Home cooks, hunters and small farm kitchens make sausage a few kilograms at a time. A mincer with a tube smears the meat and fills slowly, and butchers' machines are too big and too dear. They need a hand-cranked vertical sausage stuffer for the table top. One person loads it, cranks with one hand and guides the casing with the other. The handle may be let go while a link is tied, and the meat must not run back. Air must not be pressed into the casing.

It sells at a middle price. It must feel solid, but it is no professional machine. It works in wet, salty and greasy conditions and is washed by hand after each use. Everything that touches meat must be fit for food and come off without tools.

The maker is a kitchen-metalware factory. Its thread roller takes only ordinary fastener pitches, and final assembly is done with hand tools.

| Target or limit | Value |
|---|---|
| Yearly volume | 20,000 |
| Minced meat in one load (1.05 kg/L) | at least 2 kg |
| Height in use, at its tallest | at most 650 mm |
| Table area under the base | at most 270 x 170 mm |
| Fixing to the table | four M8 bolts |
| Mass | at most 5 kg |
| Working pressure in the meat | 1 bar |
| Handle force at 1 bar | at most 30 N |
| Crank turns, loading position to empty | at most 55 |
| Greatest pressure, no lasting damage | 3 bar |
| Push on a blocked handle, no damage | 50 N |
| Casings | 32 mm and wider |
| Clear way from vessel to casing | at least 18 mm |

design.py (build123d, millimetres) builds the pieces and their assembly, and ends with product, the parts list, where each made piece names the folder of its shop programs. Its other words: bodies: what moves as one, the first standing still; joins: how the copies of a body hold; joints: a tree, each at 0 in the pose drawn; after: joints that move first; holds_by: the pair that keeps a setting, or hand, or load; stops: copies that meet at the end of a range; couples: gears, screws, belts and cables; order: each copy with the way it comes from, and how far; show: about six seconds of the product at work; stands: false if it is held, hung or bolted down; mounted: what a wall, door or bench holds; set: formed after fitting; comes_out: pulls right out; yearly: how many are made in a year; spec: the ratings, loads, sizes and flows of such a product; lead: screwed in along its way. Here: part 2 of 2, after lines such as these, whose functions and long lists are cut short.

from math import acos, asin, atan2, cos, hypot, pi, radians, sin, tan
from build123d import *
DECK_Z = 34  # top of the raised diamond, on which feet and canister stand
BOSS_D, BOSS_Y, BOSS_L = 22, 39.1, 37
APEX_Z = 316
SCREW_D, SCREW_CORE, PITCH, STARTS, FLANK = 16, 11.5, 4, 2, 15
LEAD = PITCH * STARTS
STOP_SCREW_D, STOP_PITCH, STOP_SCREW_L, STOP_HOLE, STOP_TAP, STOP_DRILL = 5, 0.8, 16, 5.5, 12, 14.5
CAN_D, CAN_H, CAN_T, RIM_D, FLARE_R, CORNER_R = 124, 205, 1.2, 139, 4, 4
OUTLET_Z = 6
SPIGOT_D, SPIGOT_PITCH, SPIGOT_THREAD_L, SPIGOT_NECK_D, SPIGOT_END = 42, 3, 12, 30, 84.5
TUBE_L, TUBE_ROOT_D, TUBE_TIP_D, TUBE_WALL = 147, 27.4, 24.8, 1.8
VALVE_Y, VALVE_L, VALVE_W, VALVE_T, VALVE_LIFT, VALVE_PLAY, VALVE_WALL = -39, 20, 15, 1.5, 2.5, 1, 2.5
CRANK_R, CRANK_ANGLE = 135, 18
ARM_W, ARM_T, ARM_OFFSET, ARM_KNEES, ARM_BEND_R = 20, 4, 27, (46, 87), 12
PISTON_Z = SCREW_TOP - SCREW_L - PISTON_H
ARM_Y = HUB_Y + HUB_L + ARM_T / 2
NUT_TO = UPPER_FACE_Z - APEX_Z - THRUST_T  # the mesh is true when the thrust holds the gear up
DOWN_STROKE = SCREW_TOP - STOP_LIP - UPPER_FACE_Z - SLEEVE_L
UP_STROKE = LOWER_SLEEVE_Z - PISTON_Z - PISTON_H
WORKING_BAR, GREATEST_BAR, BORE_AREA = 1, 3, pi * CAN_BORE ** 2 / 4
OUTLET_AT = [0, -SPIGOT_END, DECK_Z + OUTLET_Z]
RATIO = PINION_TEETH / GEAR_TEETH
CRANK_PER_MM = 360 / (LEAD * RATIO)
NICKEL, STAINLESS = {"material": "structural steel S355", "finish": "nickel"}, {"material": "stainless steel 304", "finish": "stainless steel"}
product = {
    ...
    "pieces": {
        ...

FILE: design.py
        "Stop screw": {"bought": "socket head screw M5 x 16, ISO 4762, stainless A2-70", **STAINLESS, "grams": 3.9,
                       "threads": [{"male": True, "d": STOP_SCREW_D, "pitch": STOP_PITCH, "from": [0, 0, -STOP_SCREW_L], "to": [0, 0, 0]}]},
        "Thrust washer": {"bought": "plain thrust washer 16 x 22 x 1.5, plastic", "material": "filled pa6 with solid lubricant", "finish": "dark grey plastic", "grams": 0.4},
        "O-ring": {"bought": "O-ring 112 x 4, food-grade silicone", "material": "silicone", "finish": "red rubber", "grams": 5.3},
        "Valve nut": {"bought": "DIN466 M5", **STAINLESS},
    },

    "bodies": {
        "frame": ["Base-1"],
        "crank": ["Pinion-1", "Pinion shaft-1", "Crank hub-1", "Crank arm-1", "Grip pin-1", "Wave washer-1", "Wing screw-1"],
        "grip": ["Grip-1"],
        "gear": ["Bevel gear-1", "Gear nut-1", "Thrust washer-1"],
        "piston": ["Lead screw-1", "Stop cap-1", "Stop screw-1", "Piston-1", "Piston insert-1", "O-ring-1"],
        "valve": ["Valve disc-1", "Valve stem-1", "Valve nut-1"],
        "canister": ["Canister-1", "Tab-1", "Tab-2", "Spigot-1", "Stuffing tube-1"],
        "ring nut": ["Ring nut-1"],
    },
    "joins": [
        # Frame and crank: MIG; studs and valve stem: capacitor discharge; key, spigot and tabs: TIG, ground flush inside the canister. No beads are drawn
        *[[a, b, "weld"] for a, b in [
            ("Left foot-1", "Main arch-1"), ("Right foot-1", "Main arch-1"), ("Stud-1", "Left foot-1"), ("Stud-2", "Right foot-1"),
            ("Gear arch-1", "Main arch-1"), ("Bracket-1", "Main arch-1"), ("Bracket-1", "Gear arch-1"), ("Lower sleeve-1", "Main arch-1"),
            ("Upper sleeve-1", "Gear arch-1"), ("Key-1", "Lower sleeve-1"), ("Boss-1", "Bracket-1"),
            ("Crank arm-1", "Crank hub-1"), ("Valve stem-1", "Valve disc-1"),
            ("Spigot-1", "Canister-1"), ("Tab-1", "Canister-1"), ("Tab-2", "Canister-1")]],
        ["Bush-1", "Boss-1", "press"], ["Bush-2", "Boss-1", "press"],
        ["Bevel gear-1", "Gear nut-1", "overmould"], ["Pinion-1", "Pinion shaft-1", "overmould"], ["Piston-1", "Piston insert-1", "overmould"],
        ["Grip pin-1", "Crank arm-1", "stake"],
    ],
    "joints": [
        {"name": "crank", "type": "hinge", "on": "frame", "moves": "crank", "at": [0, BOSS_Y, APEX_Z], "axis": [0, -1, 0],
         "range": [-UP_STROKE * CRANK_PER_MM, DOWN_STROKE * CRANK_PER_MM]},
        {"name": "grip", "type": "hinge", "on": "crank", "moves": "grip", "axis": [0, 1, 0],
         "at": [-CRANK_R * sin(radians(CRANK_ANGLE)), ARM_Y + ARM_OFFSET, APEX_Z + CRANK_R * cos(radians(CRANK_ANGLE))]},
        {"name": "gear", "type": "hinge", "on": "frame", "moves": "gear", "at": [0, 0, APEX_Z], "axis": [0, 0, 1]},
        # Above the rim the O-ring is free, and only the friction of thread and gears holds the piston
        {"name": "piston", "type": "slide", "on": "frame", "moves": "piston", "at": [0, 0, PISTON_Z], "axis": [0, 0, -1],
         "range": [-UP_STROKE, DOWN_STROKE], "holds_by": ["O-ring-1", "Canister-1"]},
        # The valve hangs open at 0; meat lifts it shut
        {"name": "valve", "type": "slide", "on": "piston", "moves": "valve", "at": [0, VALVE_Y, PISTON_Z], "axis": [0, 0, 1],
         "range": [0, VALVE_LIFT], "holds_by": "load"},
        {"name": "canister", "type": "slide", "on": "frame", "moves": "canister", "at": [0, 0, DECK_Z], "axis": [0, -1, 0],
         "range": [0, CAN_D], "comes_out": True, "after": {"crank": -UP_STROKE * CRANK_PER_MM}},
        # Tightened by hand on the tube's flange; it comes off to change the tube
        {"name": "ring nut", "type": "screw", "on": "canister", "moves": "ring nut", "at": OUTLET_AT, "axis": [0, -1, 0], "pitch": SPIGOT_PITCH,
         "range": [0, 360 * SPIGOT_THREAD_L / SPIGOT_PITCH], "comes_out": True},
    ],
    "stops": [
        {"joint": "piston", "at": DOWN_STROKE, "between": ["Stop cap-1", "Upper sleeve-1"]},
        {"joint": "piston", "at": -UP_STROKE, "between": ["Piston insert-1", "Lower sleeve-1"]},
        {"joint": "valve", "at": 0, "between": ["Valve nut-1", "Piston-1"]},
        {"joint": "valve", "at": VALVE_LIFT, "between": ["Valve disc-1", "Piston-1"]},
        {"joint": "canister", "at": 0, "between": ["Tab-1", "Right foot-1"]},
        {"joint": "ring nut", "at": 0, "between": ["Ring nut-1", "Stuffing tube-1"]},
    ],
    "couples": [
        {"follows": "gear", "drive": "crank", "ratio": RATIO, "between": ["Bevel gear-1", "Pinion-1"]},
        {"follows": "piston", "drive": "gear", "ratio": LEAD / 360, "starts": STARTS, "between": ["Lead screw-1", "Gear nut-1"]},
    ],
    "order": [
        # Piston, pinion and gear are moulded round their inserts, not pushed on
        {"group": "valve", "steps": [{"put": ["Valve disc-1"]}, {"put": ["Valve stem-1"], "from": [0, 0, 1], "travel": 10}]},
        {"group": "piston", "steps": [
            {"put": ["Piston insert-1"]},
            {"put": ["Piston-1"], "from": [0, 0, -1], "travel": 30},
            {"put": ["O-ring-1"], "from": [0, 0, 1], "travel": 15},
            {"put": ["@valve"], "from": [0, 0, -1], "travel": 30},
            {"put": ["Valve nut-1"], "from": [0, 0, 1], "travel": 15}]},
        {"group": "canister", "steps": [
            {"put": ["Canister-1"]},
            {"put": ["Spigot-1"], "from": [0, -1, 0], "travel": 20},
            {"put": ["Tab-1"], "from": [1, 0, 0], "travel": 20},
            {"put": ["Tab-2"], "from": [-1, 0, 0], "travel": 20}]},
        {"group": "pinion", "steps": [{"put": ["Pinion shaft-1"]}, {"put": ["Pinion-1"], "from": [0, -1, 0], "travel": 20}]},
        {"group": "gear", "steps": [
            {"put": ["Gear nut-1"]},
            {"put": ["Bevel gear-1"], "from": [0, 0, 1], "travel": 55},
            {"put": ["Thrust washer-1"], "from": [0, 0, 1], "travel": 10}]},
        {"group": "frame", "steps": [
            {"put": ["Main arch-1"]},
            {"put": ["Left foot-1", "Right foot-1"], "from": [0, 0, -1], "travel": 20},
            {"put": ["Stud-1", "Stud-2"], "from": [0, 0, -1], "travel": 20},
            {"put": ["Lower sleeve-1"], "from": [0, 0, 1], "travel": 30},
            # The gear arch and its sleeve are welded on a mandrel, against a gauge that sets the room for the gear
            {"put": ["Gear arch-1"], "from": [0, 0, 1], "travel": 20},
            {"put": ["Upper sleeve-1"], "from": [0, 0, -1], "travel": 20},
            {"put": ["Bracket-1"], "from": [0, 1, 0], "travel": 20},
            {"put": ["Boss-1"], "from": [0, 1, 0], "travel": 40},
            # Sleeves and boss are reamed; then the key is welded in, and the frame is plated
            {"put": ["Key-1"], "from": [0, 0, -1], "travel": 25},
            {"put": ["Bush-1"], "from": [0, -1, 0], "travel": 15},
            {"put": ["Bush-2"], "from": [0, 1, 0], "travel": 15},
            {"put": ["@pinion"], "from": [0, -1, 0], "travel": 120},
            {"put": ["@gear"], "from": [0, -1, 0], "travel": 60}]},
        {"group": "crank", "steps": [
            {"put": ["Crank arm-1"]},
            {"put": ["Crank hub-1"], "from": [0, -1, 0], "travel": 25},
            {"put": ["Grip-1"], "from": [0, 1, 0], "travel": 20},
            {"put": ["Grip pin-1"], "from": [0, 1, 0], "travel": 100}]},
        {"put": ["@frame"]},
        # The screw, greased with food-grade grease, goes straight up along the key while the gear is turned
        {"put": ["Lead screw-1"], "from": [0, 0, -1], "travel": 170},
        {"put": ["Stop cap-1"], "from": [0, 0, 1], "travel": 15},
        {"put": ["Stop screw-1"], "from": [0, 0, 1], "travel": 25},
        {"put": ["@piston"], "from": [0, 0, -1], "travel": 20},
        {"put": ["@canister"], "path": [[0, 0, -140], [0, -150, 0]]},
        {"put": ["Base-1"], "from": [0, 0, -1], "travel": 30},
        {"put": ["Plate washer-1", "Plate washer-2"], "from": [0, 0, -1], "travel": 40},
        {"put": ["Base nut-1", "Base nut-2"], "from": [0, 0, -1], "travel": 40},
        {"put": ["Stuffing tube-1"], "from": [0, -1, 0], "travel": 20},
        {"put": ["Ring nut-1"], "path": [[0, -SPIGOT_THREAD_L, 0], [0, -160, 0]], "lead": SPIGOT_PITCH, "at": OUTLET_AT},
        {"put": ["@crank"], "from": [0, 1, 0], "travel": 30},
        {"put": ["Wave washer-1"], "from": [0, 1, 0], "travel": 10},

        {"put": ["Wing screw-1"], "from": [0, 1, 0], "travel": 25},
    ],
    "show": [
        {"move": {"valve": VALVE_LIFT}, "seconds": 0.2},
        {"move": {"crank": (DOWN_STROKE - 1) * CRANK_PER_MM}, "seconds": 3, "steady": True},
        {"move": {"valve": 0}, "seconds": 0.2},
        {"move": {"crank": -UP_STROKE * CRANK_PER_MM}, "seconds": 3},
        {"move": {"canister": CAN_D}, "seconds": 0.8},
    ],
    "mounted": ["Base-1"], "stands": False,
    "spec": {
        "grams": 4400,
        "work": [{"drive": "crank", "by": "hand", "out": "piston", "travel": 190, "newtons": WORKING_BAR * BORE_AREA / 10}],
        "loads": [{"in": "Canister-1", "bar": GREATEST_BAR}, {"joint": "crank", "newtons": 50},
                  {"on": "Gear nut-1", "newtons": GREATEST_BAR * BORE_AREA / 10, "way": [0, 0, 1], "at": [0, 0, APEX_Z + NUT_TO]}],
        "flows": [{"of": "minced meat", "bar": WORKING_BAR, "in": [0, 0, PISTON_Z - 20], "out": [0, 3 - SPIGOT_END - TUBE_L, DECK_Z + OUTLET_Z],
                   "open": {"valve": VALVE_LIFT}, "bore": 20}],
    },
}
